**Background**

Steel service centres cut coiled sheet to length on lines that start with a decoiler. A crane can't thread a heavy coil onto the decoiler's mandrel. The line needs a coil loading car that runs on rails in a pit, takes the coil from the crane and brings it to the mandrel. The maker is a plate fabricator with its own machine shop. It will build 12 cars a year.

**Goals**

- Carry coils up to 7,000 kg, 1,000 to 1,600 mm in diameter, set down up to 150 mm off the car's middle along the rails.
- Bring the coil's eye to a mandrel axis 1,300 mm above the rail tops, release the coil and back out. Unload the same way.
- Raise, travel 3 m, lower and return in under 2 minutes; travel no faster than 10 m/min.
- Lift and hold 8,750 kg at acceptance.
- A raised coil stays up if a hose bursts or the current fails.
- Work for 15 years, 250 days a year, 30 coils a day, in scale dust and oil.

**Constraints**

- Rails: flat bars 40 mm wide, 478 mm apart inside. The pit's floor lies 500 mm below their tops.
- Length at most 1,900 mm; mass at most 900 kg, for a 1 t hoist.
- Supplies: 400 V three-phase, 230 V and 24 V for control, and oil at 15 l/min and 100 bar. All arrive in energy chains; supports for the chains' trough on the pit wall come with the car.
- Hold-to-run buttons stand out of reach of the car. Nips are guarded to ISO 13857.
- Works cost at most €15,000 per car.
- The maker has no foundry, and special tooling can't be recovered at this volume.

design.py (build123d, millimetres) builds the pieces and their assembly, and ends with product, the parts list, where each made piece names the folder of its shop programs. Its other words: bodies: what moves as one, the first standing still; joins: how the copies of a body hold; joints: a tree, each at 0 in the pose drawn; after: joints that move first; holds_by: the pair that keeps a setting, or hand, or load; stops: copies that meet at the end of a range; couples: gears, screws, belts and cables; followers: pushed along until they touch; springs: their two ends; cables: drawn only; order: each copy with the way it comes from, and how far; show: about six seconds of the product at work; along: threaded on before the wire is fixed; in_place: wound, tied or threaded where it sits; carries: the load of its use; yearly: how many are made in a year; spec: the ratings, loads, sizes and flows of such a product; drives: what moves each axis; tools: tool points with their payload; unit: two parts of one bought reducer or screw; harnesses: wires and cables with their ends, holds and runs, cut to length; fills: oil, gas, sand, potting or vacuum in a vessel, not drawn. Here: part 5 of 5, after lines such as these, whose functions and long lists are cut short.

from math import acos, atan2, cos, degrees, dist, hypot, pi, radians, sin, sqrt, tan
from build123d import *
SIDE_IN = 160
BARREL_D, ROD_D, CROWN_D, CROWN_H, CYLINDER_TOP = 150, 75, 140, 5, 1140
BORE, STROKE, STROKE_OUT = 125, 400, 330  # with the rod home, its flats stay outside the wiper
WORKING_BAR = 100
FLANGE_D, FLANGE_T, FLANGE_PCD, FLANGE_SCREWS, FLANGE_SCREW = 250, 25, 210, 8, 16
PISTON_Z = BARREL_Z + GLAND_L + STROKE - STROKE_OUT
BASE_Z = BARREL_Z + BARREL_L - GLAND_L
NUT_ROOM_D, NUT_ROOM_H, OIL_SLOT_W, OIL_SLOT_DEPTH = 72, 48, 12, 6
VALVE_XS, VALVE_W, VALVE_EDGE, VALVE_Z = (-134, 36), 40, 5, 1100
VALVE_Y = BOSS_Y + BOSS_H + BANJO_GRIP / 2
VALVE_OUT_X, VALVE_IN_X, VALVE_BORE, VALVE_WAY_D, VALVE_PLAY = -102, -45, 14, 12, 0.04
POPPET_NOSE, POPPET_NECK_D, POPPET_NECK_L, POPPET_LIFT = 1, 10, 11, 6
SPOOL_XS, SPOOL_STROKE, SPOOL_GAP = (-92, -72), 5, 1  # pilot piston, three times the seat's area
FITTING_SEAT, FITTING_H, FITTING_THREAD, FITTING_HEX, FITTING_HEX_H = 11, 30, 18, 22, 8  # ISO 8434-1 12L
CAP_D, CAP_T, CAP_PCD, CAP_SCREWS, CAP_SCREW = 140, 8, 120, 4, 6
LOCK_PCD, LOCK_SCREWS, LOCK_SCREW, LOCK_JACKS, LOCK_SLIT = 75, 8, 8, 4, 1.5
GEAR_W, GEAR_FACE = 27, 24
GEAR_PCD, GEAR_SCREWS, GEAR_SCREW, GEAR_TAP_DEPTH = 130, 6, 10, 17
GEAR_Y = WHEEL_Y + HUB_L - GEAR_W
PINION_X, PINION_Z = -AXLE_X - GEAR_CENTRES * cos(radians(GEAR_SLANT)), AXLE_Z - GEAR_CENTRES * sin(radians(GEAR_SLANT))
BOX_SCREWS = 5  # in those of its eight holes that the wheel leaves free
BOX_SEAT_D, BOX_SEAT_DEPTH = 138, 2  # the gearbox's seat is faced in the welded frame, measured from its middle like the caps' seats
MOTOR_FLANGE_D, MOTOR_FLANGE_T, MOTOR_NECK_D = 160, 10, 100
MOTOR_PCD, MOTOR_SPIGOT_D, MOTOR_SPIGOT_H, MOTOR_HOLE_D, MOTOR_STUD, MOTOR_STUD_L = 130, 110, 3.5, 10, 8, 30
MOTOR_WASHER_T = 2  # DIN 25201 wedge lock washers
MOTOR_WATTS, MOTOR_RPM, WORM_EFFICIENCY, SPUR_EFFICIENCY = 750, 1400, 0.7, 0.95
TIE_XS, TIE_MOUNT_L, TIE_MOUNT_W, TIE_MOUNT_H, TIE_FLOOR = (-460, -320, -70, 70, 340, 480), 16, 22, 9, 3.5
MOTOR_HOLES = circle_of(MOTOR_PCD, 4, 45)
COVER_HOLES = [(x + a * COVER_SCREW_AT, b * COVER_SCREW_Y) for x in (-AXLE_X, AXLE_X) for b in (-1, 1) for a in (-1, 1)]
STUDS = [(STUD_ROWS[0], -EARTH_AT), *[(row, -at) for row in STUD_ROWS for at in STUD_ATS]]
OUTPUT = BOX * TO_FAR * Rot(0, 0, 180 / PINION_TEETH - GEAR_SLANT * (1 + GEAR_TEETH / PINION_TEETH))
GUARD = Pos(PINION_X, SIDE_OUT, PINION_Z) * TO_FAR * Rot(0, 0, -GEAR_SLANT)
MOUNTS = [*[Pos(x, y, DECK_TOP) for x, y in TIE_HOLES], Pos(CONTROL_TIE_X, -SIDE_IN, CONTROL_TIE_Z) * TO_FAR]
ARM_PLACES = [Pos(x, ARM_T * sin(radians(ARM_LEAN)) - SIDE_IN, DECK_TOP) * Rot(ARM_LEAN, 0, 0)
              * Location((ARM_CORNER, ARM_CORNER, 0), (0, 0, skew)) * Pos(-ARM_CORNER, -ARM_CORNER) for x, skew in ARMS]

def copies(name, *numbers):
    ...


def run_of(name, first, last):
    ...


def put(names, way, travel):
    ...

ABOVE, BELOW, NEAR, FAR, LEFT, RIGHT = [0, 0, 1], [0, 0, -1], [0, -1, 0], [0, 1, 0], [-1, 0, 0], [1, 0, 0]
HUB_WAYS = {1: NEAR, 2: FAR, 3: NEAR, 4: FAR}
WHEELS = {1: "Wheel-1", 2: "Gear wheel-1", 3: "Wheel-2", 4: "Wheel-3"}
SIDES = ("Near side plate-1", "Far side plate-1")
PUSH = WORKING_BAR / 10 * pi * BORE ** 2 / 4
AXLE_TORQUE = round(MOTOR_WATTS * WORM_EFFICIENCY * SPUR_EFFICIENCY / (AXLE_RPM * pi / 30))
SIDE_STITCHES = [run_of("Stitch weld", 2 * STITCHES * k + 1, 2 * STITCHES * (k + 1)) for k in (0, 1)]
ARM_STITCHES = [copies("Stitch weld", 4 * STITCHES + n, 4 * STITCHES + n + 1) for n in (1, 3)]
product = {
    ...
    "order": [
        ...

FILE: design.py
        {"group": "gland", "steps": [
            {"put": ["Gland-1"]},
            {"put": run_of("Rod guide ring", 1, 2), "in_place": "wound"},
            put("Backup ring-1", BELOW, 40),
            put("Rod seal-1", BELOW, 40),
            put("Rod wiper-1", BELOW, 20),
            put("Gland O-ring-1", ABOVE, 40)]},
        {"group": "piston", "steps": [
            {"put": ["Piston-1"]},
            put("Piston seal-1", ABOVE, 30),
            {"put": run_of("Wear band", 1, 2), "in_place": "wound"}]},
        {"group": "rod", "steps": [
            {"put": ["Piston rod-1"]},
            put("@gland", ABOVE, 250),
            put("Piston O-ring-1", ABOVE, 100),
            put("@piston", ABOVE, 120),
            put("Piston nut-1", ABOVE, 60)]},
        {"group": "cylinder", "steps": [
            {"put": ["@barrel"]},
            put("@base", ABOVE, 80),
            put("@rod", BELOW, 240),
            put("Gland screw-1", BELOW, 20)]},
        {"group": "gear wheel", "steps": [
            {"put": ["Gear wheel-1"]},
            put("Ring gear-1", NEAR, 30),
            put(run_of("Gear screw", 1, GEAR_SCREWS), NEAR, 40)]},
        {"group": "pinion shaft", "steps": [
            {"put": ["Pinion shaft-1"]},
            put(["Pinion bearing inner-1", "Pinion bearing outer-1"], NEAR, 160),
            put("Pinion spacer-1", NEAR, 140),
            put("Key-1", list(OUTPUT.x_axis.direction), 30)]},
        {"group": "gearmotor", "steps": [
            {"put": ["Gearbox-1", "Gearbox output-1", "Gearbox worm-1", "Gearbox plate-1"]},
            put(run_of("Motor stud", 1, 4), LEFT, 20),
            put(["Motor-1", "Motor shaft-1", "Motor fan-1", "Motor plate-1"], LEFT, 60),
            *[{"put": [f"{part}-{n}"], "path": [[2 * MOTOR_FLANGE_T + under - MOTOR_STUD_L - 0.5, 0, 0], [0, 2 * y, 0]]}
              for part, under in (("Motor washer", 0), ("Motor nut", MOTOR_WASHER_T)) for n, (y, _) in enumerate(MOTOR_HOLES, 1)],
            put("Cable gland-1", NEAR, 30),
            put("@pinion shaft", FAR, 130),
            put("End washer-1", NEAR, 20),
            put("Pinion bolt-1", NEAR, 40)]},
        {"group": "frame", "steps": [
            {"put": ["Deck-1"]},
            put("Cylinder seat-1", BELOW, 30),
            put(run_of("Guide tube", 1, 2), ABOVE, 60),
            put(run_of("Web", 1, 4), ABOVE, 200),
            put(run_of("Tube stay", 1, 4), ABOVE, 200),
            put(list(SIDES), ABOVE, 200),
            *[put(beads, ABOVE, 200) for beads in SIDE_STITCHES]]},
        {"group": "carriage", "steps": [
            {"put": ["@frame"]},
            put(copies("Guide bush", 1, 2), ABOVE, 70),
            put(copies("Guide bush", 3, 4), BELOW, 80),
            put(copies("Guide wiper", 1, 2), ABOVE, 20),
            put(copies("Guide wiper", 3, 4), BELOW, 20),
            put(run_of("Grease extension", 1, 2), FAR, 220),
            put(run_of("Grease nipple", 1, 2), FAR, 60),
            put(run_of("Tie mount", 1, len(TIE_XS)), ABOVE, 200),
            put(run_of("Mount screw", 1, len(TIE_XS)), ABOVE, 200),
            *[put(f"{part}-{len(MOUNTS)}", FAR, 30) for part in ("Tie mount", "Mount screw")],
            put("Junction box-1", ABOVE, 200),
            put(run_of("Junction screw", 1, 2), ABOVE, 200),
            put("Blanking plug-1", ABOVE, 200),
            *[step for n in (1, 2) for step in (
                {"group": f"limit switch {n}", "steps": [
                    {"put": [f"Sensor-{n}"]},
                    put(f"Sensor nut-{n + 2}", ABOVE, 40),
                    put(f"Sensor bracket-{n}", ABOVE, 80),
                    put(f"Sensor nut-{n}", ABOVE, 40)]},
                put(f"@limit switch {n}", ABOVE, 130))],
            put(run_of("Bracket screw", 1, 4), FAR, 60),
            put("Saddle sensor-1", ABOVE, 280),
            put("Sensor nut-5", BELOW, 70),
            put("@cylinder", BELOW, 600),
            put(run_of("Flange screw", 1, FLANGE_SCREWS), BELOW, 60),
            *[{"put": [name], "path": [[0, 0, 30], [0, 25, 0], [0, 0, 500]]} for name in ("Pipe union-1", "Oil pipe-1")],
            {"group": "valve", "steps": [
                {"put": ["Check valve-1"]},
                {"group": "pilot piston", "steps": [{"put": ["Pilot piston-1"]}, put("Pilot O-ring-1", RIGHT, 80)]},
                put("@pilot piston", LEFT, 140),
                put("Poppet-1", RIGHT, 80),
                put("Poppet spring-1", RIGHT, 40),
                put("Valve plug-1", RIGHT, 20),
                put("Throttle poppet-1", BELOW, 60),
                put("Poppet spring-2", BELOW, 40),
                put("Valve plug-2", BELOW, 20),
                put("Pipe fitting-1", BELOW, 20),
                put("Hose nipple-1", FAR, 20),
                put("Hose nipple-2", LEFT, 20)]},
            put("@valve", ABOVE, 100),
            put(run_of("Bonded seal", 1, 2), ABOVE, 60),
            put("Banjo bolt-1", FAR, 60),
            put("Hose bracket-1", FAR, 150),
            put(copies("Anchor screw", 1, 2), FAR, 90),
            *[put(name, ABOVE, 50) for name in ("Hose clamp-1", "Hose clamp-2", "Hose clamp cover-1", "Hose clamp screw-1")],
            put(run_of("Axle", 1, 2), NEAR, 550),
            *[step for n, way in HUB_WAYS.items() for step in (
                put([f"Bearing inner-{n}", f"Bearing outer-{n}"], way, 110),
                put(f"Bearing cap-{n}", way, 90),
                put(run_of("Cap screw", (n - 1) * CAP_SCREWS + 1, n * CAP_SCREWS), way, 30),
                put(f"Spacer-{n}", way, 90))],
            put("Cable bracket-1", BELOW, 60),
            put(copies("Anchor screw", 3, 4), BELOW, 60),
            put("Cable clamp-1", ABOVE, 50),
            *[step for n, way in HUB_WAYS.items() for step in (
                put("@gear wheel" if n == 2 else WHEELS[n], way, 80),
                put([f"Locking cone-{n}", f"Locking sleeve-{n}"], way, 60),
                put(run_of("Locking screw", (n - 1) * LOCK_SCREWS + 1, n * LOCK_SCREWS), way, 50))],
            # the gearmotor goes in and comes out with its pinion and bearing, while the wheels are on
            {"put": ["@gearmotor"], "path": [[0, SIDE_IN - GEAR_Y - GEAR_W, 0], [0, 0, 250]]},
            put(run_of("Gearbox screw", 1, BOX_SCREWS), FAR, 100),
            put("Pinion guard-1", list(-GUARD.x_axis.direction), 130),
            put(run_of("Guard screw", 1, 2), FAR, 100),
            *[put(name, HUB_WAYS[n], 110) for n, name in enumerate(("Wheel cover-1", "Gear cover-1", "Wheel cover-2", "Wheel cover-3"), 1)],
            put(run_of("Cover screw", 1, len(COVER_HOLES)), BELOW, 60)]},
        put("@carriage", ABOVE, 750),
        put("Rod washer-1", BELOW, 200),
        put("Rod screw-1", BELOW, 200),
        *[put(names, ABOVE, 60) for names in ("Cable clamp-2", "Cable clamp cover-1", run_of("Cable clamp screw", 1, 2))],
        *[put(f"{part}-{n}", way, 20) for n, way in ((1, NEAR), (2, FAR)) for part in ("Lock washer", "Earth screw")],
        put("Star link-1", BELOW, 50),
        put(run_of("Terminal nut", 1, len(STUDS)), BELOW, 50),
        put("Lid gasket-1", BELOW, 30),
        put("Terminal lid-1", BELOW, 30),
        put(run_of("Lid washer", 1, 4), BELOW, 20),
        put(run_of("Lid screw", 1, 4), BELOW, 20),
        *[step for n, at in enumerate(ARM_PLACES, 1) for step in (
            {"group": f"arm {n}", "steps": [
                {"put": [f"Arm-{n}"]},
                put(f"Arm foot-{n}", list(at.y_axis.direction), 30),
                put(ARM_STITCHES[n - 1], list(-at.x_axis.direction), 120)]},
            put(f"@arm {n}", ABOVE, 300))],
        {"put": ["Binding wire-1"], "in_place": "tied"},
    ],
    "show": [
        {"move": {"pilot": SPOOL_STROKE}, "seconds": 0.1},
        {"move": {"lift": -STROKE_OUT}, "seconds": 1.5},
        {"move": {"pilot": 0}, "seconds": 0.1},
        {"move": {"travel": -180, "idle": -180}, "seconds": 1.5, "steady": True},
        {"move": {"throttle": POPPET_LIFT}, "seconds": 0.1},
        {"move": {"lift": STROKE - STROKE_OUT}, "seconds": 1.8},
        {"move": {"throttle": 0}, "seconds": 0.1},
        {"move": {"travel": 0, "idle": 0}, "seconds": 1.5, "steady": True},
    ],
    "spec": {
        "grams": 708000,
        "volts": 400,
        "watts": MOTOR_WATTS,
        "size": [1680, 570, CYLINDER_TOP],
        "mates": [["Far side plate-1", "worm box 075 drive", [PINION_X, SIDE_IN + BOX_SEAT_DEPTH, PINION_Z], NEAR],
                  ["Gearbox-1", "IEC 71 B5 input"], ["Motor-1", "IEC 71 B5 motor"], ["Pinion shaft-1", "keyed shaft 28"],
                  ["Port boss-1", "G3/8 port"],
                  ["Sensor-1", "sensor M18"], ["Sensor bracket-1", "sensor bracket M18"]],
        "work": [{"drive": "lift", "by": "fluid", "out": "lift", "travel": STROKE, "newtons": 88000, "rated": round(PUSH, -2)}],
        "loads": [{"in": "Barrel-1", "bar": WORKING_BAR}, {"joint": "travel", "newton_metres": AXLE_TORQUE}],
        "flows": [{"of": "oil", "bar": WORKING_BAR, "bore": 6, "open": {"pilot": SPOOL_STROKE, "throttle": POPPET_LIFT}, "shut": {"pilot": 0},
                   "in": [VALVE_IN_X, VALVE_Y + VALVE_W / 2 + FITTING_HEX_H, VALVE_Z], "out": [0, 0, BASE_Z + NUT_ROOM_H / 2]},
                  {"of": "oil", "bar": WORKING_BAR, "bore": 6,
                   "in": [VALVE_XS[0] - FITTING_HEX_H, VALVE_Y, VALVE_Z], "out": [0, (BORE + ROD_D) / 4, PISTON_Z - 20]}],
    },
}
